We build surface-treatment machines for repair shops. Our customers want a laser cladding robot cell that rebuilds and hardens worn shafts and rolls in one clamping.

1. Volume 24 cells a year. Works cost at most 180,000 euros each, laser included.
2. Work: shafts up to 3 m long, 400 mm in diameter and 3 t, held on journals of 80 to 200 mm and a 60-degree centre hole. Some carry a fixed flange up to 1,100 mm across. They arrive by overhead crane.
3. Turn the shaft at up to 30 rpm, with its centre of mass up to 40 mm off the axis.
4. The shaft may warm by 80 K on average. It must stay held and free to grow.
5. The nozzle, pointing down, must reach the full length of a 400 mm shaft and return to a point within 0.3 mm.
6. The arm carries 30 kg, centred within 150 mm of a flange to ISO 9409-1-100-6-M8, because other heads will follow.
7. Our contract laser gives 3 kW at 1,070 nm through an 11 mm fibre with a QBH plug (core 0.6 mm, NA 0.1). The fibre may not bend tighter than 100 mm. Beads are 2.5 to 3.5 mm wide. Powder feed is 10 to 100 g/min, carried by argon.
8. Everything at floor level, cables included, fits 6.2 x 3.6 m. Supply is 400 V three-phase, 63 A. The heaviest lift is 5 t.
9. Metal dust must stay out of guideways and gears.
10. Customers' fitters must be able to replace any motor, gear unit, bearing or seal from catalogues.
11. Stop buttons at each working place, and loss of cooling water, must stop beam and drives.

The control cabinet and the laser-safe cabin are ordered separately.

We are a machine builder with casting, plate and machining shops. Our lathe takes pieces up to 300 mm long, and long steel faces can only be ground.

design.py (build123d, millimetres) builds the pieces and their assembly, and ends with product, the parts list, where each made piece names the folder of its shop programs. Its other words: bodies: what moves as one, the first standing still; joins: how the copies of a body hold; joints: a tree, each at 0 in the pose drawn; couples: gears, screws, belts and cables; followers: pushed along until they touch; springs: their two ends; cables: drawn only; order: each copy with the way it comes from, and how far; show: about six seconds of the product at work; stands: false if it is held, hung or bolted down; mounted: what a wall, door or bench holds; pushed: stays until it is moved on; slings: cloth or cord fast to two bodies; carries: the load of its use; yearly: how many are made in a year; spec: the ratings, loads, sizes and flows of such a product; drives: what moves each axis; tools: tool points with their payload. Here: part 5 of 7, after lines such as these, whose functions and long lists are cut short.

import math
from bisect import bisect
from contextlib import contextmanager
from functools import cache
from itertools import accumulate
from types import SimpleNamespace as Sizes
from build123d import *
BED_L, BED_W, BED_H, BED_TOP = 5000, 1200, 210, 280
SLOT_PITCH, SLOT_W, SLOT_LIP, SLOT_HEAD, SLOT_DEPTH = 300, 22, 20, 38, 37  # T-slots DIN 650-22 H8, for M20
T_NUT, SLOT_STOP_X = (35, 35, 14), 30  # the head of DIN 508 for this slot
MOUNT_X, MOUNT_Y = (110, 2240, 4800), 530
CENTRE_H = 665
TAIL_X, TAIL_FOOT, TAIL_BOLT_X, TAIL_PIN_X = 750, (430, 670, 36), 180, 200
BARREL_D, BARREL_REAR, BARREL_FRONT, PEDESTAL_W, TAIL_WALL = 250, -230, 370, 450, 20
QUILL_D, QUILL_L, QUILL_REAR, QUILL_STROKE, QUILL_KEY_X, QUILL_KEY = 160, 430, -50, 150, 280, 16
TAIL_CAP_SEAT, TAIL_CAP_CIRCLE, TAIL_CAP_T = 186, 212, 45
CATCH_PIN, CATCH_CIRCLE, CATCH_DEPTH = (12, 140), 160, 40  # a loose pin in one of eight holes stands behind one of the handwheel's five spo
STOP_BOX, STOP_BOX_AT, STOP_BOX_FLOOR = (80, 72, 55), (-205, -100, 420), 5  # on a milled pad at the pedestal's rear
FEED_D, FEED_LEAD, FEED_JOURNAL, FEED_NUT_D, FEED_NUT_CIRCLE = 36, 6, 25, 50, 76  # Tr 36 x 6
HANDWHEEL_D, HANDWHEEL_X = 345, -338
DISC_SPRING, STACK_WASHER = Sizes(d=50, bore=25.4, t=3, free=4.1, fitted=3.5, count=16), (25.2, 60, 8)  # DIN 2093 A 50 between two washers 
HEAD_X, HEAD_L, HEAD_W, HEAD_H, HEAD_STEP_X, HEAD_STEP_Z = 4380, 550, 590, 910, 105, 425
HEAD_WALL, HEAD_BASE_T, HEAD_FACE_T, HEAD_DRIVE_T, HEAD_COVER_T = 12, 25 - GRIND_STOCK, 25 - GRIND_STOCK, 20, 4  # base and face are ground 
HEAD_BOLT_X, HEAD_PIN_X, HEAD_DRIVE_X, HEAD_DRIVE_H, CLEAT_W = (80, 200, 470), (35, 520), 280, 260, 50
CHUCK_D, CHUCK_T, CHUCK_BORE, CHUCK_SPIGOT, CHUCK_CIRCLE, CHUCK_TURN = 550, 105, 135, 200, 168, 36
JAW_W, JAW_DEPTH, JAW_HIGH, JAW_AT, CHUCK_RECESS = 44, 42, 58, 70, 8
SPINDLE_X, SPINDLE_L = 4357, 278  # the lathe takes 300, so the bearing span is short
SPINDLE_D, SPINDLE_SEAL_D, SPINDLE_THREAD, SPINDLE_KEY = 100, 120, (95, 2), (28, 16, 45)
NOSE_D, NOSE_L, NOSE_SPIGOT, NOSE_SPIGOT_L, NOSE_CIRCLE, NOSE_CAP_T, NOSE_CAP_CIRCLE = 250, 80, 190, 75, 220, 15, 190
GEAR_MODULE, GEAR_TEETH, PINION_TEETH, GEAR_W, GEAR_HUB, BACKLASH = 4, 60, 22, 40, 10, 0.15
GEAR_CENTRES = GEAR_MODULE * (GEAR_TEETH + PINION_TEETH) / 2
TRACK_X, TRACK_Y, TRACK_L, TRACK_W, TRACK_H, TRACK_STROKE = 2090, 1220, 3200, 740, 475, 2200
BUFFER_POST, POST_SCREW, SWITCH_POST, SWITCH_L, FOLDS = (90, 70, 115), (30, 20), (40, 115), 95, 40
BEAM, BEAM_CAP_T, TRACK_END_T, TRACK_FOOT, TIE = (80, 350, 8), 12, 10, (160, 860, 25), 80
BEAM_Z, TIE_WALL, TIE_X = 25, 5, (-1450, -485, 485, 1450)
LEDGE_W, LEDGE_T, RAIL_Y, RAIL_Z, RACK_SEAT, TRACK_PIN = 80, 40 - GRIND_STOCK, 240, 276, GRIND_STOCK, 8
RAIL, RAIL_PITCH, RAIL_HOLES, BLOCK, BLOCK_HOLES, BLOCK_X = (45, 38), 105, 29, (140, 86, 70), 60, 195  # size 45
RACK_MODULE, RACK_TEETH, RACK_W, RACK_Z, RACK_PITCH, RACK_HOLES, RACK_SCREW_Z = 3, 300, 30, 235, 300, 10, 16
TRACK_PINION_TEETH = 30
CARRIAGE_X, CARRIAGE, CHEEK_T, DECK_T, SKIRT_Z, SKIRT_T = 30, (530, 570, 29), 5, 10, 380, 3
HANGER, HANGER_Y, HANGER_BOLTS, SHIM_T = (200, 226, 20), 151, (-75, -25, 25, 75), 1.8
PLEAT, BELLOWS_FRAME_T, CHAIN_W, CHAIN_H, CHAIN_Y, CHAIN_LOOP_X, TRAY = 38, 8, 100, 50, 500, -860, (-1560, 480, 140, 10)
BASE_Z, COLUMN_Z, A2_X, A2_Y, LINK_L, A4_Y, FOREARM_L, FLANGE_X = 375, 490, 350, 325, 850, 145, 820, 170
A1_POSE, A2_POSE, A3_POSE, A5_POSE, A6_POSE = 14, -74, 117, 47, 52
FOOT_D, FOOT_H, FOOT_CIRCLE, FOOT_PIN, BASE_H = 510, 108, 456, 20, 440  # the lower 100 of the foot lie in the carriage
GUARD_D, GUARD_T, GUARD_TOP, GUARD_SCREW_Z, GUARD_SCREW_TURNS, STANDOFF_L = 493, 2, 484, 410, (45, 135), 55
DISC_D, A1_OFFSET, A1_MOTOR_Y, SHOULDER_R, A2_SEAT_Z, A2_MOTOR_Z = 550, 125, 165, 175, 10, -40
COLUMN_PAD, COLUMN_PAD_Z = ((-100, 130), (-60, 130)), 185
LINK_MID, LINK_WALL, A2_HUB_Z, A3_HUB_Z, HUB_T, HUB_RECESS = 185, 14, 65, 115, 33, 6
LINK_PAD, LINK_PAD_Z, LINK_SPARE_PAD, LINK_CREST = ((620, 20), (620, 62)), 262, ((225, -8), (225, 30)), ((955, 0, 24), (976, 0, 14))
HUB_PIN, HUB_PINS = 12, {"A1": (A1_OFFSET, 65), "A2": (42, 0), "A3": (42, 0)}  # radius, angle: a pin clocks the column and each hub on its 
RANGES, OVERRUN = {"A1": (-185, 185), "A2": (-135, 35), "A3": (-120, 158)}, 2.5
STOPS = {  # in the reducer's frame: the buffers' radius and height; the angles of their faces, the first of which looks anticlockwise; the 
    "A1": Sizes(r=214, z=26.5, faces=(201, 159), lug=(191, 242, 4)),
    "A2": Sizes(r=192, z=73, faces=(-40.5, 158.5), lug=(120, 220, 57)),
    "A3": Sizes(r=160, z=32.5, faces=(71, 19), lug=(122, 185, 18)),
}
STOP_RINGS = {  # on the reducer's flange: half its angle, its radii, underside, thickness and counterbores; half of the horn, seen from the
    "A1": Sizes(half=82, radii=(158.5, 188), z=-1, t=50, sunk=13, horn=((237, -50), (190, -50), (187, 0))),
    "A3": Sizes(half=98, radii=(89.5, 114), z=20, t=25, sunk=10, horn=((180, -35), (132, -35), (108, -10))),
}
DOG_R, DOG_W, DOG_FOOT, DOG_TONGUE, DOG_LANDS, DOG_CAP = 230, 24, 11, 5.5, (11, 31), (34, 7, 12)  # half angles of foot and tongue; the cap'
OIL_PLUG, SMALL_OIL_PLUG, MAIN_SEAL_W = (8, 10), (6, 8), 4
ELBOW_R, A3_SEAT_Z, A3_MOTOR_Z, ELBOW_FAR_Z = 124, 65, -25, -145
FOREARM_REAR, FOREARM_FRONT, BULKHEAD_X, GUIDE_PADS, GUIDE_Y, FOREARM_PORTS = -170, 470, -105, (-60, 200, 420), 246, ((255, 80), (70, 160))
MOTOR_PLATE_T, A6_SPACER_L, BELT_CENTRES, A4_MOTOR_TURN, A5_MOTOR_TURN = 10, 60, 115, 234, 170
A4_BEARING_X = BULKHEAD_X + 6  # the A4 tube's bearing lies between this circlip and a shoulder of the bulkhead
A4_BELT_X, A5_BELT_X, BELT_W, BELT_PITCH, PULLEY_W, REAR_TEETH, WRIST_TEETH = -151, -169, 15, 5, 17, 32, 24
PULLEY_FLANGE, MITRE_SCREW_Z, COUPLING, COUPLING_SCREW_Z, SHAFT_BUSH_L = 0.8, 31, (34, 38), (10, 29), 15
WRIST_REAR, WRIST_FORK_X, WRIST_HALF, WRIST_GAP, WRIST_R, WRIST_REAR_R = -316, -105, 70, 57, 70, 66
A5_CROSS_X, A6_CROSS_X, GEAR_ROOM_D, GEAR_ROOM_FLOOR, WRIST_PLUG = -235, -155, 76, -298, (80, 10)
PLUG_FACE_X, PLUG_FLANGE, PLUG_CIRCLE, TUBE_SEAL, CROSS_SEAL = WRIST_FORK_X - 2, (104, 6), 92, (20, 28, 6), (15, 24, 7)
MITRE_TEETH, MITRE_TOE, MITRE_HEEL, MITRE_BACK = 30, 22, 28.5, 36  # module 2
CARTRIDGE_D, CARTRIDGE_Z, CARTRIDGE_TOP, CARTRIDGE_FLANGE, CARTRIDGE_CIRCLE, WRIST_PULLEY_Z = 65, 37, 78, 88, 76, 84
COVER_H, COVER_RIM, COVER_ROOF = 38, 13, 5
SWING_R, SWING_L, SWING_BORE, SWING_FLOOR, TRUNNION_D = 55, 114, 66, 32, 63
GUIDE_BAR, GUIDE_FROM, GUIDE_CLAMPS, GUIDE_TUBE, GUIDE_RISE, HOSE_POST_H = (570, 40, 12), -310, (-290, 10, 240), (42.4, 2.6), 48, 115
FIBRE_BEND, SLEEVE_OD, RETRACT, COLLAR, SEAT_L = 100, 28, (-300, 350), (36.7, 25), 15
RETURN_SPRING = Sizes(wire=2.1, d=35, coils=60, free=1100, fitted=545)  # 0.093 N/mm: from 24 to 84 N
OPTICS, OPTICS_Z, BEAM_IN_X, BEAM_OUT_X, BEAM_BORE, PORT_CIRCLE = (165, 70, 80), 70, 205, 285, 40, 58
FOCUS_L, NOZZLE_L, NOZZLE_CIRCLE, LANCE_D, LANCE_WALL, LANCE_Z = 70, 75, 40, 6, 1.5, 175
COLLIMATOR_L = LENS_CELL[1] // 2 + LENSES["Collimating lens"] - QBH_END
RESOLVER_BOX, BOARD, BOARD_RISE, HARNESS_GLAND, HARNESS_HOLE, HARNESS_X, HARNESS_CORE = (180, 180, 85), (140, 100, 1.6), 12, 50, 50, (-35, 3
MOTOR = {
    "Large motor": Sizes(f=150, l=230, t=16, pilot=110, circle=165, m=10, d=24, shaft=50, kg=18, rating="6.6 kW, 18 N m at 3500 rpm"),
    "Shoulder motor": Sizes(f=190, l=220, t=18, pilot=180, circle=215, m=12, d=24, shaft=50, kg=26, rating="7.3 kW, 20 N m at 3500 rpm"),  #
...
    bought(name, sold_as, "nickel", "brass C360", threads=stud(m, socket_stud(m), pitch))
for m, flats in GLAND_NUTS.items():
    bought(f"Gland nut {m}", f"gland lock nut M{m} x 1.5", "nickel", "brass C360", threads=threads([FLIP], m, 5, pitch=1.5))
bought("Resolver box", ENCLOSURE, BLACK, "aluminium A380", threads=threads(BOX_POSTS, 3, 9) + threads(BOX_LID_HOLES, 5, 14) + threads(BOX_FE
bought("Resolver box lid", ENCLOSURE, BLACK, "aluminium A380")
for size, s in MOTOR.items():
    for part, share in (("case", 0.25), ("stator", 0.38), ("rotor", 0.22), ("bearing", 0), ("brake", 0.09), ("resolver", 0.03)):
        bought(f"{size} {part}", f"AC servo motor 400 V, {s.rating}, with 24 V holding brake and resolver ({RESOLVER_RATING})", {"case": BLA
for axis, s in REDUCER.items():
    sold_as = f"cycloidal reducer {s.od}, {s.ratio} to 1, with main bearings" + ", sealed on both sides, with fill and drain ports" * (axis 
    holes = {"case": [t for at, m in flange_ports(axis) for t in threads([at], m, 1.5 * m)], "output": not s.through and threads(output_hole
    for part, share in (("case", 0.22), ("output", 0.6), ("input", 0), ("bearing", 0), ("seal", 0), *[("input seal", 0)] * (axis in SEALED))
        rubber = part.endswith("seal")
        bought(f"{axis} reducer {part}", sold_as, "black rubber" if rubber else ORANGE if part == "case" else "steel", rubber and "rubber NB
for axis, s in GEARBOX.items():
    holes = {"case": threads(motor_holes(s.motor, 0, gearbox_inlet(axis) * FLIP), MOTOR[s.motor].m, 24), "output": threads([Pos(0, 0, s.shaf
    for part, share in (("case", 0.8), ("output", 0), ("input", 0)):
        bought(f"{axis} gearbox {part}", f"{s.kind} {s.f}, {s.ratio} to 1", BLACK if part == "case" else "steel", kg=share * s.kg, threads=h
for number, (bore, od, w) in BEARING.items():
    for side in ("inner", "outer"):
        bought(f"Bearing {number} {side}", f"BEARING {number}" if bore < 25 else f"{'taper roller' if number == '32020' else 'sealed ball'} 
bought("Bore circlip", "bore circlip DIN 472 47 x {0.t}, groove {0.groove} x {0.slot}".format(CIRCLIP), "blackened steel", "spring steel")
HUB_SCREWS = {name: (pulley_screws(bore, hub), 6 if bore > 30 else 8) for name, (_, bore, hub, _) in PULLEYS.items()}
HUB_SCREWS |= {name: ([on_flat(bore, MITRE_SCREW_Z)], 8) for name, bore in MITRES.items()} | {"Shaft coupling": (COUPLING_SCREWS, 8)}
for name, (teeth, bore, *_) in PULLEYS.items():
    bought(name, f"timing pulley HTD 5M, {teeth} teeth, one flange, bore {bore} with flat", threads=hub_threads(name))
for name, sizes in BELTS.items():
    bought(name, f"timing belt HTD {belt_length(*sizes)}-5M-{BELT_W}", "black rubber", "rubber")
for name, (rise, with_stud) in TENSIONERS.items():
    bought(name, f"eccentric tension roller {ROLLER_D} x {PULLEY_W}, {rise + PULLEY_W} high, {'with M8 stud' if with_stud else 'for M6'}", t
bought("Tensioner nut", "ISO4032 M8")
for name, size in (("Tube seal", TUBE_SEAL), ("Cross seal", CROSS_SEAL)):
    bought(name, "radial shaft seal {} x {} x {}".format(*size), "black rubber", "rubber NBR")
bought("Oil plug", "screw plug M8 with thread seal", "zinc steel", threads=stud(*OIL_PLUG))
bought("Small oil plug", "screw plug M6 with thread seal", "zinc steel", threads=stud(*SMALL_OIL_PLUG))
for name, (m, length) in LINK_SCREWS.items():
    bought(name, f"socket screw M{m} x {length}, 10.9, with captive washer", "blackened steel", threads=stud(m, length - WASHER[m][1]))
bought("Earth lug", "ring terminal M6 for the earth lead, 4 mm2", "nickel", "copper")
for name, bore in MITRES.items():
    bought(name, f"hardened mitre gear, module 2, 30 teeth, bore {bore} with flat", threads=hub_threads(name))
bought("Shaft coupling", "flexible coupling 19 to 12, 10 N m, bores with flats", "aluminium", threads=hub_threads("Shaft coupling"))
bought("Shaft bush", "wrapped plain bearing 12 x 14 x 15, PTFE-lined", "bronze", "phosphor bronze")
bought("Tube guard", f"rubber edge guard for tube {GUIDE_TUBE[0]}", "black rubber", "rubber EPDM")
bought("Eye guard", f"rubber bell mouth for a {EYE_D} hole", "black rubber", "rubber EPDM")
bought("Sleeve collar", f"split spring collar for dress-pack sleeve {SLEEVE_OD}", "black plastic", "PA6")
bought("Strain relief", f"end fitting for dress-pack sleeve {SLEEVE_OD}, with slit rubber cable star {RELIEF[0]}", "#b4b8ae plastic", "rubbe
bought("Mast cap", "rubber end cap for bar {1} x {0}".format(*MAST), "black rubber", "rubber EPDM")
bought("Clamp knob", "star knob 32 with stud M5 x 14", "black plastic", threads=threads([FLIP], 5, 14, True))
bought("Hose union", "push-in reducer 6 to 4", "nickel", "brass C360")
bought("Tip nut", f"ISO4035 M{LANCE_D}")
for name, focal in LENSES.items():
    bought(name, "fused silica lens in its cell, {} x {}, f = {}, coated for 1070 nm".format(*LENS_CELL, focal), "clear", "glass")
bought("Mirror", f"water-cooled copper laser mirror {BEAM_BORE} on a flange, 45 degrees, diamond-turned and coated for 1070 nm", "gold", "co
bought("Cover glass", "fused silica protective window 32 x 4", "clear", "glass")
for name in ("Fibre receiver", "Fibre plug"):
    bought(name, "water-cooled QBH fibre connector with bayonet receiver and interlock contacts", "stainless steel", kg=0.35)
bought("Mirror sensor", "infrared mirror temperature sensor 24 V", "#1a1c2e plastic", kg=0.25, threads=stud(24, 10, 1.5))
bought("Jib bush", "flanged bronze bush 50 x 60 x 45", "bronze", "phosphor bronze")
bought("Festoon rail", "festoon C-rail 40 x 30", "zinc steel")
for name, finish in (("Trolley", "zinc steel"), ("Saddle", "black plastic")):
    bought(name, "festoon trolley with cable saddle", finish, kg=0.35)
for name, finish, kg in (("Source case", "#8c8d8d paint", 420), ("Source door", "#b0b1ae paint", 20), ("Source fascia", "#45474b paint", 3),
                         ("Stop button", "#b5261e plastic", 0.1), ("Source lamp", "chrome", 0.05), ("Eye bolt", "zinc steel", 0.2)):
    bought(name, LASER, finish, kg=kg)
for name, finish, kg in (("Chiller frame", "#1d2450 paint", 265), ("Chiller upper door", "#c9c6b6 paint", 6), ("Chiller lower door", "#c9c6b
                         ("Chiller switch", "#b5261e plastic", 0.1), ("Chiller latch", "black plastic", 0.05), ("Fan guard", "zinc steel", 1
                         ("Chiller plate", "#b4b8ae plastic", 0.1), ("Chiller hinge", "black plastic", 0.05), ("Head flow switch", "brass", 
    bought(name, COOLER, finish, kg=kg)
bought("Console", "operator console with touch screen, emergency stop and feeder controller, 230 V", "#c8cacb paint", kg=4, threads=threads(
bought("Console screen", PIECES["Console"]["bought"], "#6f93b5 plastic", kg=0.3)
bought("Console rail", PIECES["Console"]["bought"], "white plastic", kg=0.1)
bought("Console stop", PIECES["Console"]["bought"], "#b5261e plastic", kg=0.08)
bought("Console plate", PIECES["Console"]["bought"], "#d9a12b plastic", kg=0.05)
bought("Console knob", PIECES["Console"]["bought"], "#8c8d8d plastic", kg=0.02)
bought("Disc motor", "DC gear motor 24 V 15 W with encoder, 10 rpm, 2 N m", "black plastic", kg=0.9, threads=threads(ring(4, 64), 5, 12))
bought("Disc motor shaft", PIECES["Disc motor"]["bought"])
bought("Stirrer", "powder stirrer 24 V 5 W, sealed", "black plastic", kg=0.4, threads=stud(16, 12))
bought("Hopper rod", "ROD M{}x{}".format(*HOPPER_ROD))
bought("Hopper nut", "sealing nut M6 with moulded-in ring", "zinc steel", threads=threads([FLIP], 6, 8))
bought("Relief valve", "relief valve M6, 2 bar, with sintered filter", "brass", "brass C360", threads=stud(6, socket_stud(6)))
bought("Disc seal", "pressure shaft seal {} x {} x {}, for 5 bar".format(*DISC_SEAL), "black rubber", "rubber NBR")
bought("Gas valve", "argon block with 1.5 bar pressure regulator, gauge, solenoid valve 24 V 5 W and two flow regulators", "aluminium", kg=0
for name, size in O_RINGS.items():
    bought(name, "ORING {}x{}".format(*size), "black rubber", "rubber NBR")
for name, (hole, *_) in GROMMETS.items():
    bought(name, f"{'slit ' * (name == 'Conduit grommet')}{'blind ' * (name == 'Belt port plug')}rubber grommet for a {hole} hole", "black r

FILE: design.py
# ---------------------------------------------------------------- assembly, in the order of work
PLACES, BODIES, JOINS, JOINTS, COUPLES, DRIVES, ORDER = {}, {"frame": []}, [], [], [], [], []
benches, in_hand = [ORDER], []


def put(name, places, body="frame", way=None, travel=60):
    """Places copies. They come from the z of their own place, or of way."""
    places = places if isinstance(places, list) else [places]
    first = len(PLACES.setdefault(name, []))
    copies = [f"{name}-{first + k + 1}" for k in range(len(places))]
    PLACES[name] += places
    BODIES.setdefault(body, []).extend(copies)
    if in_hand:
        in_hand[-1].extend(copies)
    else:
        ways = [toward(way or p) for p in places]
        for w in sorted(set(map(tuple, ways))):
            benches[-1].append({"put": [c for c, v in zip(copies, ways) if tuple(v) == w], "from": list(w), "travel": travel})
    return copies if len(copies) > 1 else copies[0]


@contextmanager
def unit(way, travel):
    """The parts of one bought unit go in together."""
    in_hand.append([])
    yield
    benches[-1].append({"put": in_hand.pop(), "from": toward(way), "travel": travel})


@contextmanager
def group(name, way, travel):
    """What is built on a bench, and then fitted as one."""
    benches.append([])
    yield
    ORDER.append({"group": name, "steps": benches.pop()})
    benches[-1].append({"put": ["@" + name], "from": toward(way), "travel": travel})


def join(how, one, *others):
    # On a thread, glue is thread locker. Every screw on the carriage, the arm and the spindle gets it too, without a join
    for other in others:
        JOINS.extend([one, copy, how] for copy in (other if isinstance(other, list) else [other]))


def screws(m, length, places, body="frame", kind="Screw", sunk=0, singly=False):
    name = f"{kind} M{m}x{length}"
    PIECES[name] = {"bought": {"Screw": "ISO4762", "Button screw": "ISO7380", "Set screw": "ISO4026"}[kind] + f" M{m}x{length}"}
    return [put(name, batch, body, travel=length + sunk + 2) for batch in (places if singly else [places])]


def within(at, places, z=0):
    return [at * p * Pos(0, 0, z) for p in places]


def joint(name, on, at, limits=None, kind="hinge", moves=None, **more):
    """About or along the z of at; it moves the body of its own name unless another is given."""
    JOINTS.append({"name": name, "type": kind, "on": on, "moves": moves or name, "at": point(at), "axis": toward(at), **({"range": limits} if limits else {}), **more})


def couple(follows, drive, between, **more):
    COUPLES.append({"follows": follows, "drive": drive, "between": between, **more})


def drive(name, motor, rated, speed, **more):
    DRIVES.append({"joint": name, "by": motor, "rated": rated, "peak": round(2.5 * rated), "speed": speed, "brake": True, **more})


def bearing(number, at, shaft, inner_body, housing, outer_body, way=None, travel=30):
    # Inner rings on the shafts, and the cups of the taper bearings, grip by the rings' own tolerance and are drawn line on line
    with unit(way or at, travel):
        inner, outer = put(f"Bearing {number} inner", at, inner_body), put(f"Bearing {number} outer", at, outer_body)
    for seat, fitted in ((shaft, inner), (housing, outer)):
        if seat:
            join("press", seat, fitted)
    return inner, outer


def servo(size, at, body, rotor_body, turn=0, travel=60):
    """A motor with its face on at; gives its stator and rotor. Its shaft drives by its flat, and slides out of a reducer when the four screws are undone."""
    s = MOTOR[size]
    with unit(at * FLIP, travel):
        put(f"{size} case", at, body)
        parts = [put(f"{size} stator", at, body), put(f"{size} rotor", at * Rot(0, 0, turn), rotor_body)]
        put(f"{size} bearing", [at * Pos(0, 0, z) for z in (-14, -0.6 * s.l - 12)], body)
        put(f"{size} brake", at * Pos(0, 0, -0.74 * s.l - 14), body)
        put(f"{size} resolver", at * Pos(0, 0, 8 - s.l), body)
    return parts


def earth_stud(at, body, length=10):
    put("Earth lug", at, body, travel=15)
    screws(6, length, at * Pos(0, 0, 1), body)


def motor_screws(size, at, length, body, singly=False):
    screws(MOTOR[size].m, length, motor_holes(size, MOTOR[size].t, at * FLIP), body, singly=singly)


def reducer(axis, case, case_body, output, output_body, pinion, pinion_body, travel=60):
    """Its input follows the axis."""
    s, (_, w) = REDUCER[axis], reducer_race(axis)
    with unit(case, travel):
        put(f"{axis} reducer case", case, case_body)
        put(f"{axis} reducer bearing", [case * Pos(0, 0, z) for z in (rear_race(axis), s.out - 12 - w)], case_body)
        put(f"{axis} reducer seal", case * Pos(0, 0, s.out - 12), case_body)
        parts = [put(f"{axis} reducer input", pinion, pinion_body), put(f"{axis} reducer output", output, output_body)]
        if axis in SEALED:
            put(f"{axis} reducer seal", case * Pos(0, 0, rear_race(axis)) * FLIP, case_body)
            put(f"{axis} reducer input seal", [output * (input_at(axis, z + SEALED[axis].seal[2]) * FLIP if up else input_at(axis, z)) for z, up in SEALED[axis].seats], output_body)
    couple(pinion_body, axis, parts, ratio=-s.ratio, unit=True)


def case_screws(axis, at, length, body, longer=None):
    """The longer ones also hold the axis's stop."""
    s, under = REDUCER[axis], stop_holes(axis) if longer else []
    screws(s.m, length, [p for k, p in enumerate(case_holes(axis, s.t, at)) if k not in under], body)
    if longer:
        stop = STOP_RINGS[axis]
        put(f"{axis} stop", at, body)
        screws(s.m, longer, [case_holes(axis, stop.z + stop.t - stop.sunk, at)[k] for k in under], body, sunk=stop.sunk)
    if axis in STOPS:
        put(f"{axis} buffer", within(at, buffer_seats(axis)), body, travel=20)


def flange_plugs(axis, case, body):
    for at, m in flange_ports(axis):
        put("Oil plug" if m == OIL_PLUG[0] else "Small oil plug", case * at, body, travel=15)


def hub_pin(axis, output, body="link arm"):
    at = output * hub_pin_at(axis, REDUCER[axis].out - 15) * Rot(0, 0, HUB_PINS[axis][1])
    join("press", f"{axis} reducer output-1", put("Hub diamond pin" if axis == "A1" else "Hub pin", at, body, travel=20))

def geared_drive(axis, at, body, pinion_z, plate_screw, turn=0):
    """Gearbox, motor and pinion of the track or the spindle, on a plate that is already there."""
    s, name = GEARBOX[axis], axis.lower()
    inlet = at * gearbox_inlet(axis) * Rot(0, 0, turn)
    with unit(at * FLIP, s.shaft + 10):
        put(f"{axis} gearbox case", at, body)
        parts = [put(f"{axis} gearbox input", inlet, f"{name} rotor"), put(f"{axis} gearbox output", at, f"{name} pinion")]
    screws(s.m, plate_screw, ring(4, s.circle, 15, at * FLIP), body, singly=True)
    motor = servo(s.motor, inlet, body, f"{name} rotor")
    motor_screws(s.motor, inlet, 35, body, True)
    pinion = put(f"{axis} pinion", at * Pos(0, 0, pinion_z), f"{name} pinion")
    put("End washer", at * Pos(0, 0, s.shaft + 1), f"{name} pinion")
    screws(12, 30, at * Pos(0, 0, s.shaft + 6), f"{name} pinion")
    joint(f"{name} pinion", body, at)
    joint(f"{name} rotor", body, inlet)
    couple(f"{name} rotor", f"{name} pinion", parts, ratio=s.ratio, unit=True)
    return pinion, motor


UP, HALF_TURN, ALONG = Location(), Rot(0, 0, 180), Location(Plane.YZ)

# Bed
for mount in [Pos(x, j * MOUNT_Y) * Rot(0, 0, 90 + 90 * j) for x in MOUNT_X for j in (-1, 1)]:
    with unit(UP, 100):
        put("Mount shoe", mount)
        put("Mount wedge", mount)
        put("Mount bolt", mount * Pos(0, -118, MOUNT_BOLT_Z) * TO_NY)
join("rests", put("Bed", Pos(BED_L / 2, 0, MOUNT_H)), [f"Mount wedge-{k + 1}" for k in range(len(PLACES["Mount wedge"]))])

# Tailstock
TAIL = Pos(TAIL_X, 0, BED_TOP)
BARREL = TAIL * TAIL_AXIS
QUILL_AT, CAP_AT = BARREL * Pos(0, 0, QUILL_REAR), BARREL * Pos(0, 0, BARREL_REAR)
CATCH_AT, STOP_AT = CAP_AT * CATCH_HOLES[0] * Pos(0, 0, -CATCH_DEPTH), TAIL * STOP_PAD
put("Clamp bar", [TAIL * Pos(0, y, -SLOT_LIP) for y in (-SLOT_PITCH, SLOT_PITCH)], "tailstock", TO_NX, TAIL_X + 250)
with group("tailstock body", UP, 60):
    join("press", put("Tailstock body", TAIL, "tailstock"), put("Slot pin", [TAIL * p * FLIP for p in TAIL_PINS], "tailstock", FLIP, 25))
screws(20, 65, within(TAIL, TAIL_BOLTS, TAIL_BOLT_Z), "tailstock")
with unit(STOP_AT, 60):
    put("Stop box", STOP_AT, "tailstock")
    put("Tailstock stop", STOP_AT * Pos(0, 0, STOP_BOX[2]), "tailstock")
screws(4, 16, within(STOP_AT, STOP_BOX_SCREWS, STOP_BOX_FLOOR), "tailstock", sunk=STOP_BOX[2] - STOP_BOX_FLOOR)
with group("quill", BARREL, 800):
    put("Quill", QUILL_AT, "quill")
    with unit(BARREL * FLIP, 220):
        put("Feed nut", QUILL_AT, "quill")
        put("Feed screw", BARREL, "handwheel")
    screws(8, 30, ring(4, FEED_NUT_CIRCLE, 16, QUILL_AT * FLIP), "quill")
    put("Stack washer", BARREL * Pos(0, 0, FEED_COLLAR_X) * FLIP, "handwheel", travel=240)
    for k in range(DISC_SPRING.count, 0, -1):
        put("Disc spring", BARREL * Pos(0, 0, STACK_X + (k - k % 2) * DISC_SPRING.fitted) * (UP if k % 2 else FLIP), "handwheel", BARREL * FLIP, 240)
    put("Stack washer", BARREL * Pos(0, 0, STACK_X) * FLIP, "handwheel", travel=240)
    join("press", "Quill-1", put("Live centre", QUILL_AT * Pos(0, 0, QUILL_L), "quill", travel=100))  # it holds by its taper
join("glue", "Tailstock body-1", screws(QUILL_KEY, 50, TAIL * QUILL_KEY_AT, "tailstock", "Set screw"))
for seat in (CAP_AT * Pos(0, 0, 1), CAP_AT * Pos(0, 0, TAIL_CAP_BOSS) * FLIP):
    with unit(BARREL * FLIP, 170):
        put("Thrust washer", seat, "tailstock")
        join("press", "Feed screw-1", put("Thrust race", seat * Pos(0, 0, 4.02), "handwheel"))
    if "Tailstock cap" not in PLACES:
        put("Tailstock cap", CAP_AT, "tailstock", BARREL * FLIP, 170)
        screws(8, 50, within(TAIL, TAIL_CAP_HOLES, TAIL_CAP_T - 10), "tailstock")
put("Handwheel", BARREL * Pos(0, 0, HANDWHEEL_X), "handwheel", BARREL * FLIP, 80)
put("Handwheel nut", BARREL * Pos(0, 0, HANDWHEEL_X - 14) * FLIP, "handwheel", travel=30)
with group("catch pin", CATCH_AT, 150):
    join("press", put("Catch pin", CATCH_AT, "catch pin"), put("Ball knob", CATCH_AT * Pos(0, 0, CATCH_PIN[1] - 2), "catch pin"))
put("Oil cup", TAIL * OIL_CUP, "tailstock")
# With its four screws slack it is pushed along the slots, up to the jaws; a T-nut, jammed in the rear slot, keeps it from running off the bed
SLOT_STOP = Pos(SLOT_STOP_X, SLOT_PITCH, BED_TOP)
put("T-nut", SLOT_STOP * Pos(0, 0, -SLOT_LIP), way=TO_NX)
screws(20, 30, SLOT_STOP * Pos(0, 0, 30 - SLOT_DEPTH), kind="Set screw", sunk=7)
TO_JAWS = SPINDLE_X + CHUCK_RECESS - CHUCK_T - JAW_HIGH - point(QUILL_AT, z=QUILL_L)[0]
joint("tailstock", "frame", BARREL, [SLOT_STOP_X + (T_NUT[0] + CLAMP_BAR[0]) / 2 - TAIL_X, TO_JAWS], "slide", holds_by=["Clamp bar-1", "Bed-1"])
# The pin is drawn out before the handwheel is turned
joint("catch pin", "tailstock", CATCH_AT, [0, 120], "slide", holds_by="hand", comes_out=True)
joint("handwheel", "tailstock", BARREL, [0, 360 * QUILL_STROKE / FEED_LEAD], after={"catch pin": 120}, holds_by=["Feed nut-1", "Feed screw-1"])
joint("quill", "tailstock", QUILL_AT, [0, QUILL_STROKE], "slide")
couple("quill", "handwheel", ["Feed nut-1", "Feed screw-1"], ratio=FEED_LEAD / 360, left=True, unit=True)

# Headstock
HEAD = Pos(HEAD_X, 0, BED_TOP)
HEAD_AXIS = HEAD * TAIL_AXIS
NOSE_AT, REAR_AT = HEAD_AXIS * Pos(0, 0, HEAD_STEP_X - NOSE_L), HEAD * Pos(HEAD_BACK, 0) * TO_X * HALF_TURN
SPINDLE_AT = HEAD_AXIS * Pos(0, 0, SPINDLE_X - HEAD_X) * Rot(0, 0, CHUCK_TURN)
CHUCK_AT = SPINDLE_AT * Pos(0, 0, CHUCK_RECESS - CHUCK_T) * FLIP
SPINDLE_DRIVE = HEAD * Pos(HEAD_DRIVE_X, 0, CENTRE_H - GEAR_CENTRES) * TO_NX * Rot(0, 0, -90)
put("T-nut", [HEAD * Pos(x, 0, -SLOT_LIP) for x in HEAD_BOLT_X], way=TO_X, travel=BED_L - HEAD_X)
with group("headstock", UP, 60):
    base = put("Headstock base", HEAD)
    sides = [put("Headstock side", HEAD * Pos(0, y) * TO_NY, way=way) for y, way in ((-HEAD_IN / 2, TO_NY), (HEAD_W / 2, TO_Y))]
    walls = [put("Headstock apron", HEAD * Pos(HEAD_WALL, 0) * TO_NX), put("Headstock step", HEAD * Pos(0, 0, HEAD_STEP_Z - HEAD_WALL), way=TO_NX, travel=150),
             put("Headstock face", HEAD_AXIS * Pos(0, 0, HEAD_STEP_X), way=TO_NX)]
    cleats = put("Headstock cleat", within(SPINDLE_DRIVE, CLEATS, HEAD_DRIVE_T), way=UP, travel=560)
    for side, cleat in zip(sides, cleats[::-1]):
        join("weld", side, base, walls, cleat)
    join("weld", walls[0], base, walls[1])
    join("weld", walls[1], walls[2])
    join("press", base, put("Slot pin", [HEAD * Pos(x, 0) for x in HEAD_PIN_X], way=FLIP, travel=25))
screws(20, 55, [HEAD * Pos(x, 0, HEAD_BASE_T) for x in HEAD_BOLT_X])
HATCH_AT = HEAD * Pos(0, 0, HATCH_Z) * TO_NX
put("Headstock hatch", HATCH_AT)
screws(5, 10, within(HATCH_AT, HATCH_HOLES, HATCH[2]), kind="Button screw")
put("Spindle housing", NOSE_AT, way=TO_NX, travel=100)
screws(10, 40, ring(8, NOSE_CIRCLE, NOSE_L + HEAD_FACE_T, NOSE_AT))
put("Grease nipple", NOSE_AT * NOSE_NIPPLE, travel=15)
bearing("32020", NOSE_AT, "Spindle-1", "spindle", "Spindle housing-1", "frame", TO_NX, 50)
with group("spindle cap", TO_NX, 40):
    join("press", put("Spindle cap", NOSE_AT), put("Spindle seal", NOSE_AT * FLIP, way=NOSE_AT))
screws(8, 20, ring(6, NOSE_CAP_CIRCLE, NOSE_CAP_T - 9, NOSE_AT * FLIP), sunk=9)
put("Spindle", SPINDLE_AT, "spindle", TO_NX, 300)
bearing("32020", NOSE_AT * Pos(0, 0, NOSE_END) * FLIP, "Spindle-1", "spindle", "Spindle housing-1", "frame", TO_X, 120)
put("Bearing shield", NOSE_AT * Pos(0, 0, NOSE_END), "spindle", travel=90)
join("press", "Spindle-1", put("Spindle key", SPINDLE_AT * Pos(SPINDLE_D / 2 - SPINDLE_SEAT[3], 0, SPINDLE_KEY_Z) * TO_X, "spindle", travel=20))
put("Spindle gear", SPINDLE_AT * Pos(0, 0, SPINDLE_GEAR_Z), "spindle", travel=90)
put("Spindle nut", SPINDLE_AT * Pos(0, 0, SPINDLE_NUT_Z), "spindle", travel=40)
PIECES["Spindle"]["threads"] = threads([Pos(0, 0, SPINDLE_L)], SPINDLE_THREAD[0], SPINDLE_L - SPINDLE_NUT_Z, True, SPINDLE_THREAD[1])
PIECES["Spindle nut"]["threads"] = threads([FLIP], SPINDLE_THREAD[0], 22, False, SPINDLE_THREAD[1])
screws(8, 12, SPINDLE_AT * Pos(0, 0, SPINDLE_NUT_Z) * NUT_LOCK * Pos(0, 0, 12), "spindle", "Set screw", 3)
with group("spindle drive", TO_X, 400):
    put("Headstock drive plate", SPINDLE_DRIVE)
    earth_stud(SPINDLE_DRIVE * HEAD_EARTH, "frame")
    put("Lubricator", SPINDLE_DRIVE * LUBRICATOR_AT * Pos(0, 0, HEAD_DRIVE_T), travel=20)
    pinion, motor = geared_drive("Spindle", SPINDLE_DRIVE, "frame", GEARBOX["Spindle"].shaft - GEAR_W - 3, 35, 90)
screws(12, 40, [SPINDLE_DRIVE * cleat * p * FLIP for cleat in CLEATS for p in CLEAT_HOLES])
joint("spindle", "frame", SPINDLE_AT)
couple("spindle pinion", "spindle", [pinion, "Spindle gear-1"], ratio=GEAR_TEETH / PINION_TEETH)
drive("spindle", motor, 1500, 180, peak=3000)
with unit(CHUCK_AT, 40):
    put("Chuck body", CHUCK_AT, "spindle")
    for k in range(4):
        at, name = CHUCK_AT * Rot(0, 0, 90 * k), f"jaw {k + 1}"
        pair = [put("Chuck screw", at * Pos(CHUCK_D / 2 - 190, 0, -JAW_DEPTH - 16) * TO_X, "spindle"), put("Chuck jaw", at * Pos(JAW_AT, 0), name)]
        joint(name, "spindle", at * TO_X, [25 - JAW_AT, 170], "slide", holds_by=pair, comes_out=True)
screws(16, 90, ring(4, CHUCK_CIRCLE, -32, CHUCK_AT), "spindle", sunk=120)
with group("rear cover", REAR_AT, 50):
    put("Headstock rear", REAR_AT)
    put("Motor gland", REAR_AT * HEAD_GLAND)
    put("Gland nut 40", REAR_AT * HEAD_GLAND * Pos(0, 0, -HEAD_COVER_T) * FLIP)
    put("Headstock stop", REAR_AT * HEAD_STOP)
    put("Stop nut", REAR_AT * HEAD_STOP * Pos(0, 0, -HEAD_COVER_T) * FLIP)
put("Headstock top", HEAD * Pos(0, 0, HEAD_TOP))
screws(6, 12, within(REAR_AT, HEAD_REAR_HOLES) + within(HEAD * Pos(0, 0, HEAD_TOP), HEAD_TOP_HOLES), kind="Button screw")

# Track
TRACK = Pos(TRACK_X, TRACK_Y)
CARRIAGE_FOOT = TRACK * Pos(CARRIAGE_X, 0)
BASE = CARRIAGE_FOOT * Pos(0, 0, BASE_Z)
TRACK_DRIVE, RACK_AT = CARRIAGE_FOOT * Pos(0, HANGER_Y, PINION_Z) * TO_Y, CARRIAGE_FOOT * Pos(0, LEDGE_Y - LEDGE_W / 2 + RACK_SEAT, RACK_Z)
BOX_AT, CHAIN_ARM_AT = CARRIAGE_FOOT * Pos(0, BOX_Y, TRACK_H + RESOLVER_BOX[1] / 2) * TO_Y, CARRIAGE_FOOT * Pos(CHAIN_END_X, 0, TRACK_H)
BOTH_ENDS, CHAIN_AT = (Location(), HALF_TURN), TRACK * Pos(0, CHAIN_Y, TRAY[3])

with group("track frame", UP, 60):
    beams = [put("Track beam", TRACK * Pos(-BEAM_L / 2, -BEAM_Y, BEAM_Z + BEAM[1] / 2) * ALONG)]
    ties = put("Track tie", [TRACK * Pos(x, BEAM[0] - TRACK_W / 2, BEAM_Z + TIE / 2) * TO_Y for x in TIE_X])
    beams.append(put("Track beam", TRACK * Pos(-BEAM_L / 2, BEAM_Y, BEAM_Z + BEAM[1] / 2) * ALONG, way=TO_Y))
    feet = put("Track foot", [TRACK * Pos(x, 0) for x in TIE_X], way=FLIP)
    join("weld", put("Chain tray", TRACK * Pos(0, CHAIN_Y), way=TO_Y), feet[:3])
    for beam, side, name in zip(beams, BOTH_ENDS[::-1], ("Front ledge", "Rear ledge")):
        caps = put("Beam cap", [TRACK * side * Pos(0, BEAM_Y, BEAM_Z + BEAM[1] / 2) * end * Pos(BEAM_L / 2, 0) * ALONG for end in BOTH_ENDS])
        join("weld", beam, ties, feet, caps, put(name, TRACK * side * Pos(0, LEDGE_Y, RAIL_Z), travel=150))
screws(16, 50, [TRACK * Pos(x, 0, 50) * p for x in TIE_X for p in JACK_SCREWS], kind="Set screw")
earth_stud(CHAIN_AT * TRAY_EARTH, "frame")
join("press", "Rear ledge-1", put("Datum pin", within(TRACK * Pos(0, LEDGE_Y, RAIL_Z), DATUM_PINS, -14), travel=20))
for y in (RAIL_Y, -RAIL_Y):  # the welded frame is straightened, then both ledges are ground in one plane; the front rail is set from the rear one
    put("Rail", TRACK * Pos(0, y, RAIL_Z), travel=110)
    screws(12, 45, [TRACK * Pos(x, y, RAIL_Z + RAIL[1] - 17) for x in RAIL_X])
with group("carriage", TO_X, TRACK_L / 2 + CARRIAGE[0]):
    put("Carriage plate", BASE, "carriage")
    put("Rail block", corners(BLOCK_X, RAIL_Y, RAIL_Z, CARRIAGE_FOOT), "carriage", FLIP)
    screws(10, 45, within(BASE, BLOCK_SCREWS), "carriage")
    earth_stud(BASE * CARRIAGE_EARTH, "carriage")
    join("press", "Carriage plate-1", [put(name, at, "carriage") for name, at in zip(("Foot pin", "Foot diamond pin"), within(BASE, FOOT_PINS, -25))])
    put("Hanger shim", BASE * Pos(0, HANGER_Y + HANGER[2] / 2, -CARRIAGE[2] - SHIM_T), "carriage", FLIP)
    put("Drive hanger", TRACK_DRIVE, "carriage", FLIP)
    screws(12, 50, within(BASE, HANGER_SCREWS), "carriage")
    put("Lubricator", TRACK_DRIVE * LUBRICATOR_AT * Pos(0, 0, HANGER[2]), "carriage", travel=20)
    pinion, motor = geared_drive("Track", TRACK_DRIVE, "carriage", GEARBOX["Track"].shaft - RACK_W + 1, 35, 180)
put("Rack", RACK_AT)
ORDER[-1] = {"put": ["Rack-1"], "path": [[0, 0, 10], [TRACK_L, 0, 0]]}
screws(8, 40, [RACK_AT * Pos(x, -RACK_W, RACK_SCREW_Z) * TO_NY for x in RACK_SCREW_X], singly=True)
join("press", "Rack-1", put("Rack pin", [RACK_AT * Pos(x, 10, RACK_SCREW_Z) * TO_NY for x in RACK_PIN_X], travel=45))
POSTS = [TRACK * end * Pos(POST_X, side * LEDGE_Y, RAIL_Z) for end in BOTH_ENDS for side in (-1, 1)]
put("Buffer post", POSTS)
screws(12, 140, [p for at in POSTS for p in corners(*POST_SCREW, BUFFER_POST[2], at)])
put("Buffer", [at * POST_SEAT for at in POSTS], travel=20)
joint("track", "frame", BASE * TO_X, [-TRACK_STROKE / 2 - CARRIAGE_X, TRACK_STROKE / 2 - CARRIAGE_X], "slide", "carriage")
couple("track pinion", "track", [pinion, "Rack-1"], ratio=-360 / (math.pi * RACK_MODULE * TRACK_PINION_TEETH))
drive("track", motor, 5000, 500, peak=7500)  # the drive limits the peak to what the rack bears
CHEEKS = [CARRIAGE_FOOT * end * Pos(CARRIAGE[0] / 2, 0) * ALONG for end in BOTH_ENDS]
with group("carriage cover", UP, 150):
    join("weld", put("Carriage deck", CARRIAGE_FOOT * Pos(0, 0, DECK_Z), "carriage"), put("Carriage cheek", CHEEKS, "carriage"))
join("press", "Carriage deck-1", put("Deck grommet", within(CARRIAGE_FOOT, DECK_PORTS, DECK_Z), "carriage", travel=20))
screws(6, 16, [cheek * Pos(y, CHEEK_SCREW_Z, CHEEK_T) for cheek in CHEEKS for y in CHEEK_SCREW_Y], "carriage")
for end, cheek, name in zip(BOTH_ENDS, CHEEKS, ("Right bellows", "Left bellows")):
    at = TRACK * end * Pos(TRACK_L / 2, 0) * ALONG
    post = at * END_SWITCH * Pos(0, 0, -TRACK_END_T) * FLIP
    with group(f"track end {name.split()[0].lower()}", at, 220):
        put("Track end", at)
        put("Switch post", post)
        screws(12, 25, at * END_SWITCH)
        put("Limit switch", post * Pos(0, 0, SWITCH_POST[1]))
    screws(8, 20, within(at, END_HOLES))
    start = CARRIAGE_FOOT * end * Pos(DECK_L / 2, 0)
    with group(name.lower(), UP, 120):
        join("glue", put(name, start, "carriage"), put("Bellows frame", start, "carriage", start * TO_NX), put("Bellows frame", start * Pos(BELLOWS_L[name] - BELLOWS_FRAME_T, 0), "frame", start * TO_X))
    screws(5, 16, within(at, END_BELLOWS))
    screws(5, 12, [cheek * Pos(y, z) * FLIP for y, z in BELLOWS_SCREWS], "carriage")

# Arm
COLUMN = BASE * Pos(0, 0, COLUMN_Z) * Rot(0, 0, A1_POSE - 90) * TO_NY
SHOULDER = COLUMN * Pos(A2_X, A2_Y) * Rot(0, 0, -A2_POSE)
ELBOW = SHOULDER * Pos(LINK_L, 0) * Rot(0, 0, -A3_POSE)
WRIST = ELBOW * Pos(FOREARM_L, A4_Y)
SWING = WRIST * Rot(0, 0, -A5_POSE)
FLANGE = SWING * Pos(FLANGE_X, 0) * TO_X * Rot(0, 0, A6_POSE)
A4_AXIS, PLATE_AT = ELBOW * Pos(0, A4_Y) * TO_X, ELBOW * PLATE_FRAME
MESH = Rot(0, 0, 180 / MITRE_TEETH)


def travel_of(limits, pose):
    return [limit - pose for limit in limits]


# The ranges are the arm's own. With this head the cell's work-space limits hold A1 to +-90, A4 to +-45, A5 between 0 and 90, and A6 between 0 and 120.
# Between guide tube and line clamp the sleeve then measures from 300 to 950, 610 as drawn; the return spring keeps it taut, and lays its slack into the arch behind the elbow
joint("A1", "carriage", BASE, travel_of(RANGES["A1"], A1_POSE), moves="column")
joint("A2", "column", SHOULDER * FLIP, travel_of(RANGES["A2"], A2_POSE), moves="link arm")
joint("A3", "link arm", ELBOW * FLIP, travel_of(RANGES["A3"], A3_POSE), moves="forearm")
joint("A4", "forearm", WRIST * TO_X, [-350, 350], moves="wrist")
joint("A5", "wrist", WRIST * FLIP, travel_of((-119, 119), A5_POSE), moves="swing")
joint("A6", "swing", FLANGE, travel_of((-350, 350), A6_POSE), moves="flange")

A1_CASE, A1_PINION = BASE * Pos(0, 0, BASE_H), COLUMN * A1_FRAME * Pos(0, A1_OFFSET) * HALF_TURN
with group("base and column", UP, 200):
    put("Base", BASE, "carriage")
    reducer("A1", A1_CASE, "carriage", COLUMN * A1_FRAME, "column", A1_PINION, "A1 rotor", 80)
    case_screws("A1", A1_CASE, 45, "carriage", 55)
    flange_plugs("A1", A1_CASE, "carriage")
    put("Oil plug", BASE * BASE_DRAIN, "carriage", travel=15)
    hub_pin("A1", COLUMN * A1_FRAME, "column")
    put("Column", COLUMN, "column", UP, 200)
    put("A1 dog", COLUMN * DOG_AT, "dog", FLIP, 40)
    put("Dog cap", COLUMN * DOG_AT, "dog", travel=20)
    screws(12, 35, within(COLUMN * DOG_AT, DOG_SCREWS, DOG_CAP[2]), "dog")
    screws(12, 120, [p * FLIP for p in output_holes("A1", 15 - REDUCER["A1"].rear, COLUMN * A1_FRAME)], "column")
screws(16, 130, ring(8, FOOT_CIRCLE, FOOT_H, BASE), "carriage", singly=True)
joint("dog", "column", COLUMN * DOG_AT, [-DOG_TRAIL, DOG_TRAIL])
for side in BOTH_ENDS:
    put("Guard standoff", within(BASE * side, GUARD_SCREWS, GUARD_SEAT_R), "carriage", travel=12)
for side, way in ((HALF_TURN, TO_NY), (Location(), TO_Y)):
    put("Base guard", BASE * side, "carriage", way, 300)
    screws(6, 12, within(BASE * side, GUARD_SCREWS, GUARD_D / 2), "carriage", "Button screw")
for side in BOTH_ENDS:
    put("Guard strap", BASE * side, "carriage", BASE * side * TO_X)
    screws(4, 6, within(BASE * side, on_guard(STRAP_SCREWS, GUARD_D / 2 + GUARD_T)), "carriage", "Button screw")
with group("resolver box", UP, 30):
    put("Resolver box", BOX_AT, "carriage")
    put("Resolver board", BOX_AT * Pos(0, 0, BOARD_RISE), "carriage", travel=100)
    screws(3, 8, within(BOX_AT, BOX_POSTS, BOARD[2]), "carriage", sunk=RESOLVER_BOX[2])
    put("Harness gland", within(BOX_AT, BOX_INLETS), "carriage")
    put("Resolver box lid", BOX_AT, "carriage")
    screws(5, 16, within(BOX_AT, BOX_LID_HOLES, 5), "carriage")
screws(6, 20, within(BOX_AT, BOX_FEET, DECK_T), "carriage", singly=True)
for side in BOTH_ENDS:
    at = CARRIAGE_FOOT * side * Pos(0, -DECK_W / 2) * TO_NY
    put("Carriage skirt", at, "carriage")
    screws(5, 10, [at * Pos(x, TRACK_H - DECK_T / 2, SKIRT_T) for x in SKIRT_SCREW_X], "carriage", "Button screw")
put("Chain arm", CHAIN_ARM_AT, "carriage")
screws(8, 20, [CHAIN_ARM_AT * Pos(0, y, CHAIN_ARM_T) for y in CHAIN_ARM_Y], "carriage")
CHAIN_ENDS = {"carriage": CHAIN_ARM_AT * Pos(0, CHAIN_Y, CHAIN_ARM_T), "frame": CHAIN_AT * Pos(CHAIN_SCREW_X, 0)}
with group("energy chain", TO_Y, 150):
    join("press", put("Energy chain", CHAIN_AT, "carriage"), *(put("Chain end", at, body, TO_X) for body, at in CHAIN_ENDS.items()))
for body, at in CHAIN_ENDS.items():
    screws(6, 12, [at * Pos(0, y, 5) for y in CHAIN_SCREW_Y], body, sunk=CHAIN_H)
put("Supply connector", CHAIN_AT * CONNECTOR_AT)
screws(5, 16, within(CHAIN_AT * CONNECTOR_AT, CONNECTOR_SCREWS))
A2_CASE, A3_CASE = COLUMN * A2_FRAME, ELBOW * A3_FRAME
reducer("A2", A2_CASE, "column", SHOULDER * Pos(0, 0, A2_SEAT_Z), "link arm", A2_CASE, "A2 rotor")
case_screws("A2", A2_CASE, 45, "column")
hub_pin("A2", SHOULDER * Pos(0, 0, A2_SEAT_Z))
put("Oil plug", within(COLUMN, COLUMN_PLUGS), "column", travel=15)
for axis, size, at, length, rated, speed in (("A1", "Large motor", COLUMN * A1_MOTOR_AT, 35, 1900, 140), ("A2", "Shoulder motor", COLUMN * A2_MOTOR_AT, 40, 2450, 126)):
    motor = servo(size, at, "column", f"{axis} rotor", travel=80)
    motor_screws(size, at, length, "column")
    joint(f"{axis} rotor", "column", at * FLIP)
    drive(axis, motor, rated, speed)
earth_stud(COLUMN * COLUMN_EARTH, "column")
for name, at, pad, m, length, body in (("Column bracket", COLUMN * Pos(0, 0, COLUMN_PAD_Z), COLUMN_PAD, 8, 16, "column"), ("Link bracket", SHOULDER * Pos(0, 0, LINK_PAD_Z), LINK_PAD, 6, 16, "link arm")):
    if body == "link arm":
        put("Link arm", SHOULDER, body)
        put("Shoulder hub screw", output_holes("A2", A2_HUB_Z + HUB_T, SHOULDER), body)
        earth_stud(SHOULDER * LINK_EARTH, body)
    put(name, at, body)
    screws(m, length, [at * Pos(*p, BRACKET_SHEET) for p in pad], body)
join("press", "Column-1", put("Column grommet", COLUMN * Pos(-222, COLUMN_PORT_Y) * TO_NX, "column", travel=40))
join("press", "Column bracket-1", put("Conduit grommet", COLUMN * Pos(CONDUIT_AT[0], BRACKET_TOP, CONDUIT_AT[1]) * TO_Y, "column", travel=15))


def cross_drive(holder, at, holder_body, body):
    """Cartridge or trunnion with its cross shaft, bearings and mitre gear; gives holder and gear."""
    w = BEARING["6001"][2]
    case, shaft = put(holder, at, holder_body), f"Cross shaft-{len(PLACES.get('Cross shaft', [])) + 1}"
    join("press", case, put("Cross seal", at * Pos(0, 0, CARTRIDGE_Z + w + 3), holder_body, at * FLIP, 25))
    bearing("6001", at * Pos(0, 0, CARTRIDGE_Z), shaft, body, case, holder_body, at * FLIP)
    put("Cross shaft", at, body, travel=70)
    bearing("6001", at * Pos(0, 0, CARTRIDGE_TOP - w), shaft, body, case, holder_body, travel=40)
    gear = hub("Mitre gear", at, body, at * FLIP, 20)
    joint(body, holder_body, at)
    return case, gear


def set_screw(name, at, body, k=0):
    places, length = HUB_SCREWS[name]
    screws(4, length, at * places[k] * Pos(0, 0, length), body, "Set screw", 5)


def hub(name, at, body, way=None, travel=70):
    """A pulley or gear: it slides onto its shaft's flat, and its set screws hold it there."""
    wheel = put(name, at, body, way, travel)
    for k in range(len(HUB_SCREWS[name][0])):
        set_screw(name, at, body, k)
    return wheel


with group("forearm", ELBOW * FLIP, 30):
    join("press", put("Forearm", ELBOW, "forearm"), put("Forearm grommet", [ELBOW * Pos(*FOREARM_PORTS[0], 86), ELBOW * Pos(*FOREARM_PORTS[1], -104) * FLIP], "forearm", travel=40))
    reducer("A3", A3_CASE, "forearm", SHOULDER * Pos(LINK_L, 0, A3_SEAT_Z), "link arm", A3_CASE, "A3 rotor", 100)
    case_screws("A3", A3_CASE, 35, "forearm", 50)
    hub_pin("A3", SHOULDER * Pos(LINK_L, 0, A3_SEAT_Z))
    put("Oil plug", within(ELBOW, FOREARM_PLUGS + FOREARM_CLAMPS), "forearm", travel=15)
    motor = servo("Medium motor", ELBOW * A3_MOTOR_AT, "forearm", "A3 rotor", travel=190)
    motor_screws("Medium motor", ELBOW * A3_MOTOR_AT, 30, "forearm")
    joint("A3 rotor", "forearm", ELBOW * FLIP)
    drive("A3", motor, 1060, 140)
    reducer("A4", ELBOW * A4_FRAME, "forearm", ELBOW * A4_FRAME, "wrist", ELBOW * A4_FRAME, "A4 tube")
    case_screws("A4", ELBOW * A4_FRAME, 25, "forearm")
    flange_plugs("A4", ELBOW * A4_FRAME, "forearm")
    bearing("6807", A4_AXIS * Pos(0, 0, A4_BEARING_X), "A4 tube-1", "A4 tube", "Forearm-1", "forearm", PLATE_AT, 90)
    join("snap", "Forearm-1", put("Bore circlip", ELBOW * A4_BEARING_AT, "forearm", travel=90))
    put("A4 tube", A4_AXIS, "A4 tube", PLATE_AT, 650)
    hub("A4 tube pulley", A4_AXIS * Pos(0, 0, A4_BELT_X), "A4 tube", PLATE_AT)
    joint("A4 tube", "forearm", A4_AXIS)
put("Elbow hub screw", output_holes("A3", A3_HUB_Z + HUB_T, SHOULDER * Pos(LINK_L, 0)), "link arm")
join("press", "Forearm-1", put("Belt port plug", ELBOW * BELT_PORT * Pos(0, 0, -1), "forearm", travel=15))

# Wrist
with group("wrist housing", A4_AXIS, 700):
    join("press", put("Wrist housing", WRIST, "wrist"), put("Tube seal", WRIST * Pos(GEAR_ROOM_FLOOR - 0.5, 0) * TO_NX, "wrist", travel=25))
    put("Oil plug", within(WRIST, WRIST_PLUGS), "wrist", travel=15)
    put("Small oil plug", within(WRIST, A5_PLUGS), "wrist", travel=15)
    with group("A5 tube", PLATE_AT, 70):  # it stands on the anvil to take its bearing; a sleeve on the outer ring then presses both into the housing
        put("A5 tube", A4_AXIS * MESH, "A5 tube")
        for z, way in ((DRIVE_SHAFTS["A5"].rear, PLATE_AT), (DRIVE_SHAFTS["A5"].front - SHAFT_BUSH_L, A4_AXIS)):  # they keep the A6 shaft from whirling
            join("press", "A5 tube-1", put("Shaft bush", A4_AXIS * Pos(0, 0, z), "A5 tube", way, 20))
        bearing("6804", WRIST * WRIST_BACK * Pos(0, 0, -4 - BEARING["6804"][2]), "A5 tube-1", "A5 tube", "Wrist housing-1", "wrist", A4_AXIS, 70)
screws(8, 25, output_holes("A4", 0, WRIST * Pos(GEAR_ROOM_FLOOR, 0) * TO_X), "wrist")
put("Motor belt", ELBOW * MOTOR_BELTS["A4"] * Pos(0, 0, A4_BELT_X), "forearm", PLATE_AT)
with group("tube gear", A4_AXIS, 200):  # its set screw is tightened through the cartridge's bore
    tube_gear = hub("Tube mitre gear", WRIST * Pos(A5_CROSS_X, 0) * TO_X * MESH * FLIP, "A5 tube")
hub("A5 tube pulley", A4_AXIS * Pos(0, 0, A5_BELT_X) * MESH, "A5 tube", PLATE_AT)
put("Motor belt", ELBOW * MOTOR_BELTS["A5"] * Pos(0, 0, A5_BELT_X), "forearm", PLATE_AT)
joint("A5 tube", "wrist", A4_AXIS)
MOTOR_AT = {axis: PLATE_AT * at * Pos(0, 0, MOTOR_PLATE_T + A6_SPACER_L * (axis == "A6")) * FLIP for axis, at in WRIST_MOTORS.items()}
BELT_X, motors = {"A4": A4_BELT_X, "A5": A5_BELT_X}, {}
with group("motor plate", PLATE_AT, 80):
    put("Motor plate", PLATE_AT, "forearm")
    bearing("6803", PLATE_AT * WRIST_MOTORS["A6"], "A5 tube-1", "A5 tube", "Motor plate-1", "forearm", A4_AXIS)
    for axis, at in PLATE_ROLLERS.items():
        put(f"{axis} tensioner", PLATE_AT * at, "forearm", travel=25)
        put("Tensioner nut", PLATE_AT * at * FLIP * Pos(0, 0, MOTOR_PLATE_T), "forearm", travel=15)
screws(6, 20, within(PLATE_AT, PLATE_SCREWS, MOTOR_PLATE_T), "forearm")
for k, axis in enumerate(BELT_X):  # with its roller turned back, the slack belt is spread in sight, through the motor's bore; the roller is set from outside
    with group(f"{axis} motor", PLATE_AT, 70):
        motors[axis] = servo("Wrist motor", MOTOR_AT[axis], "forearm", f"{axis} rotor")
        wheel = hub(f"{axis} motor pulley", MOTOR_AT[axis] * Pos(0, 0, BELT_X[axis] - FOREARM_REAR + MOTOR_PLATE_T), f"{axis} rotor")
    motor_screws("Wrist motor", MOTOR_AT[axis], 20, "forearm")
    joint(f"{axis} rotor", "forearm", MOTOR_AT[axis])
    couple(f"{axis} rotor", f"{axis} tube", [wheel, f"{axis} tube pulley-1"], belt=f"Motor belt-{k + 1}")
earth_stud(PLATE_AT * PLATE_EARTH * Pos(0, 0, MOTOR_PLATE_T), "forearm")
COUPLING_AT, SPACER_AT = A4_AXIS * Pos(0, 0, COUPLING_X) * MESH, PLATE_AT * WRIST_MOTORS["A6"] * Pos(0, 0, MOTOR_PLATE_T)
with group("A6 shaft", PLATE_AT, 950):
    put("A6 shaft", A4_AXIS * MESH, "A6 rotor")
    put("Shaft coupling", COUPLING_AT, "A6 rotor", PLATE_AT)
    set_screw("Shaft coupling", COUPLING_AT, "A6 rotor", 1)
put("Motor spacer", SPACER_AT, "forearm")
motors["A6"] = servo("Wrist motor", MOTOR_AT["A6"], "forearm", "A6 rotor", 180 + 180 / MITRE_TEETH)
motor_screws("Wrist motor", MOTOR_AT["A6"], 80, "forearm")
set_screw("Shaft coupling", COUPLING_AT, "A6 rotor")
screws(8, 10, SPACER_AT * SPACER_PORT, "forearm", "Button screw")
shaft_gear = hub("Mitre gear", WRIST * Pos(A6_CROSS_X, 0) * TO_X * MESH, "A6 rotor", travel=60)
joint("A6 rotor", "wrist", A4_AXIS)
PLUG_AT = WRIST * Pos(PLUG_X, 0) * TO_X
with group("wrist plug", A4_AXIS, 30):
    bearing("6000", PLUG_AT, "A6 shaft-1", "A6 rotor", put("Wrist plug", PLUG_AT, "wrist"), "wrist", PLUG_AT * FLIP)
screws(4, 16, ring(4, PLUG_CIRCLE, PLUG_TOP, PLUG_AT), "wrist")
cross_pulleys = {}
for axis, follower, gear, ratio in (("A5", "A5 tube", tube_gear, 1), ("A6", "A6 rotor", shaft_gear, -1)):
    at = WRIST * CROSS_FRAMES[axis]
    with group(f"{axis} cartridge", at, 60):
        _, cross_gear = cross_drive("Bevel cartridge", at, "wrist", f"{axis} cross")
    screws(4, 16, ring(4, CARTRIDGE_CIRCLE, CARTRIDGE_TOP, at), "wrist")
    cross_pulleys[axis] = hub("Cross pulley", at * Pos(0, 0, WRIST_PULLEY_Z), f"{axis} cross")
    couple(follower, f"{axis} cross", [gear, cross_gear], ratio=ratio)
put("Swing frame", SWING, "swing", A4_AXIS, 150)
put("Oil plug", within(SWING, SWING_PLUGS), "swing", travel=15)
reducer("A5", WRIST * A5_FRAME, "wrist", SWING * A5_FRAME, "swing", WRIST * A5_FRAME, "A5 input", 45)
ORDER[-1]["from"] = toward(WRIST)
screws(4, 16, case_holes("A5", WRIST_HALF + REDUCER["A5"].t, WRIST), "wrist")
screws(6, 40, output_holes("A5", WRIST_HALF + 3, SWING), "swing")
joint("A5 input", "wrist", WRIST * FLIP)
with group("trunnion", SWING * FLIP, 60):
    trunnion, idler_gear = cross_drive("Trunnion", SWING * FLIP, "swing", "A6 idler")
screws(8, 25, SWING * TRUNNION_LOCK * Pos(0, 0, 25), "swing", "Set screw")
bearing("6813", WRIST * FLIP * Pos(0, 0, WRIST_HALF - BEARING["6813"][2]), trunnion, "swing", "Wrist housing-1", "wrist", travel=50)
for axis, side, body, x in (("A5", WRIST, "A5 input", A5_CROSS_X), ("A6", SWING * FLIP, "A6 idler", A6_CROSS_X)):
    cheek = WRIST * CROSS_FRAMES[axis] * Pos(-x, 0)
    belt = put(f"{axis} belt", cheek * Pos(x, 0, WRIST_PULLEY_Z), "wrist")
    couple(f"{axis} cross", body, [cross_pulleys[axis], hub("Wrist pulley", side * Pos(0, 0, WRIST_PULLEY_Z), body)], belt=belt)
    put("Wrist tensioner", WRIST * WRIST_ROLLERS[axis], "wrist", travel=40)
    screws(6, 35, WRIST * WRIST_ROLLERS[axis] * Pos(0, 0, CROSS_END - WRIST_HALF - 7), "wrist", sunk=7)
    put("Wrist cover", cheek * Pos(0, 0, WRIST_HALF), "wrist")
    screws(4, 35, within(cheek, COVER_SCREWS, WRIST_HALF + COVER_H - 10), "wrist")
A6_CASE = SWING * A6_FRAME
reducer("A6", A6_CASE, "swing", FLANGE * Pos(0, 0, SWING_L - FLANGE_X), "flange", A6_CASE * MESH, "A6 input", 110)
with_reducer = ORDER.pop()
with group("A6 reducer", A6_CASE, 110):
    benches[-1].append(with_reducer)
    centre_gear = hub("Mitre gear", SWING * TO_X * MESH, "A6 input", A6_CASE * FLIP, 20)
screws(4, 16, case_holes("A6", REDUCER["A6"].t, A6_CASE), "swing", sunk=30)
joint("A6 input", "swing", A6_CASE)
couple("A6 idler", "A6 input", [idler_gear, centre_gear], ratio=-1)
put("Tool flange", FLANGE, "flange")
screws(6, 16, output_holes("A6", -13, FLANGE), "flange", sunk=13)
drive("A4", motors["A4"], 166, 260)
# A5 and A6 are rated by their reducers. A4 turns both their drive trains and A5 turns A6's, which the controller makes up for: only the first is listed
drive("A5", motors["A5"], 122, 245, peak=244, **{"with": "A4"})
drive("A6", motors["A6"], 104, 322, peak=244, **{"with": "A4"})

# Hose guide
GUIDE_AT, POST_AT = ELBOW * Pos(0, GUIDE_Y) * TO_Y, ELBOW * Pos(GUIDE_PADS[2], GUIDE_Y)
CLAMPS = [ELBOW * Pos(x, GUIDE_Y + GUIDE_BAR[2]) * TO_X for x in GUIDE_CLAMPS]
GUIDE_TUBE_AT = ELBOW * Pos(GUIDE_FROM - 15, GUIDE_Y + GUIDE_BAR[2] + GUIDE_RISE) * TO_X
with group("hose guide", GUIDE_AT, 30):
    put("Guide bar", GUIDE_AT, "forearm")
    put("Guide clamp", CLAMPS, "forearm", GUIDE_AT)
    screws(8, 25, [GUIDE_AT * Pos(x, 0) * FLIP for x in GUIDE_CLAMPS], "forearm")
screws(8, 25, [GUIDE_AT * Pos(x, 0, GUIDE_BAR[2]) for x in GUIDE_PADS[:2]], "forearm")
put("Guide tube", GUIDE_TUBE_AT, "forearm", PLATE_AT, GUIDE_TUBE_L)
screws(5, 8, [clamp * Pos(0, GUIDE_RISE + HOSE_EYE_R) * TO_Y for clamp in CLAMPS[::2]], "forearm", "Set screw")
put("Clamp knob", CLAMPS[1] * Pos(0, GUIDE_RISE + GUIDE_TUBE[0] / 2) * TO_Y, "forearm", travel=15)
join("press", "Guide tube-1", put("Tube guard", GUIDE_TUBE_AT * FLIP, "forearm", travel=20))
TUBE_MOUTH = GUIDE_TUBE_AT * Pos(0, 0, GUIDE_TUBE_L)
SPRING_FOOT = TUBE_MOUTH * Pos(0, 0, -RETURN_SPRING.fitted)
join("glue", "Guide tube-1", put("Spring seat", TUBE_MOUTH, "forearm", travel=20))
put("Return spring", SPRING_FOOT, "forearm", PLATE_AT, GUIDE_TUBE_L + 10)
put("Sleeve collar", SPRING_FOOT * FLIP, "collar", travel=70)
joint("retractor", "forearm", SPRING_FOOT, list(RETRACT), "slide", "collar", holds_by="load", comes_out=True)  # the sleeve, on which the collar is clamped, moves it
post_stud, = screws(8, 25, POST_AT * TO_Y * Pos(0, 0, 12), "forearm", "Set screw")
join("glue", post_stud, "Forearm-1", put("Hose post", POST_AT * TO_X, "forearm", GUIDE_AT, 20))
join("press", "Hose post-1", put("Eye guard", [POST_AT * Pos(0, HOSE_POST_H) * way * Pos(0, 0, HOSE_EYE_T / 2) for way in (TO_X, TO_NX)], "forearm", travel=15))

# Cladding head
PORT_AT = {name: FLANGE * port for name, port in PORTS.items()}
NOZZLE_AT, FIBRE_AT = PORT_AT["focus"] * Pos(0, 0, FOCUS_L), PORT_AT["collimator"] * Pos(0, 0, COLLIMATOR_L)
LANCE_FOOT = FLANGE * Pos(*LANCE_AT, LANCE_Z - 25) * Rot(0, 0, math.degrees(math.atan2(-LANCE_AT[1], BEAM_OUT_X - LANCE_AT[0])))
LANCE_END = Location(Plane(rod_path(*LANCE) @ 1, z_dir=rod_path(*LANCE) % 1))
TIP_AT = LANCE_FOOT * LANCE_END * Pos(0, 0, -TIP_ON)
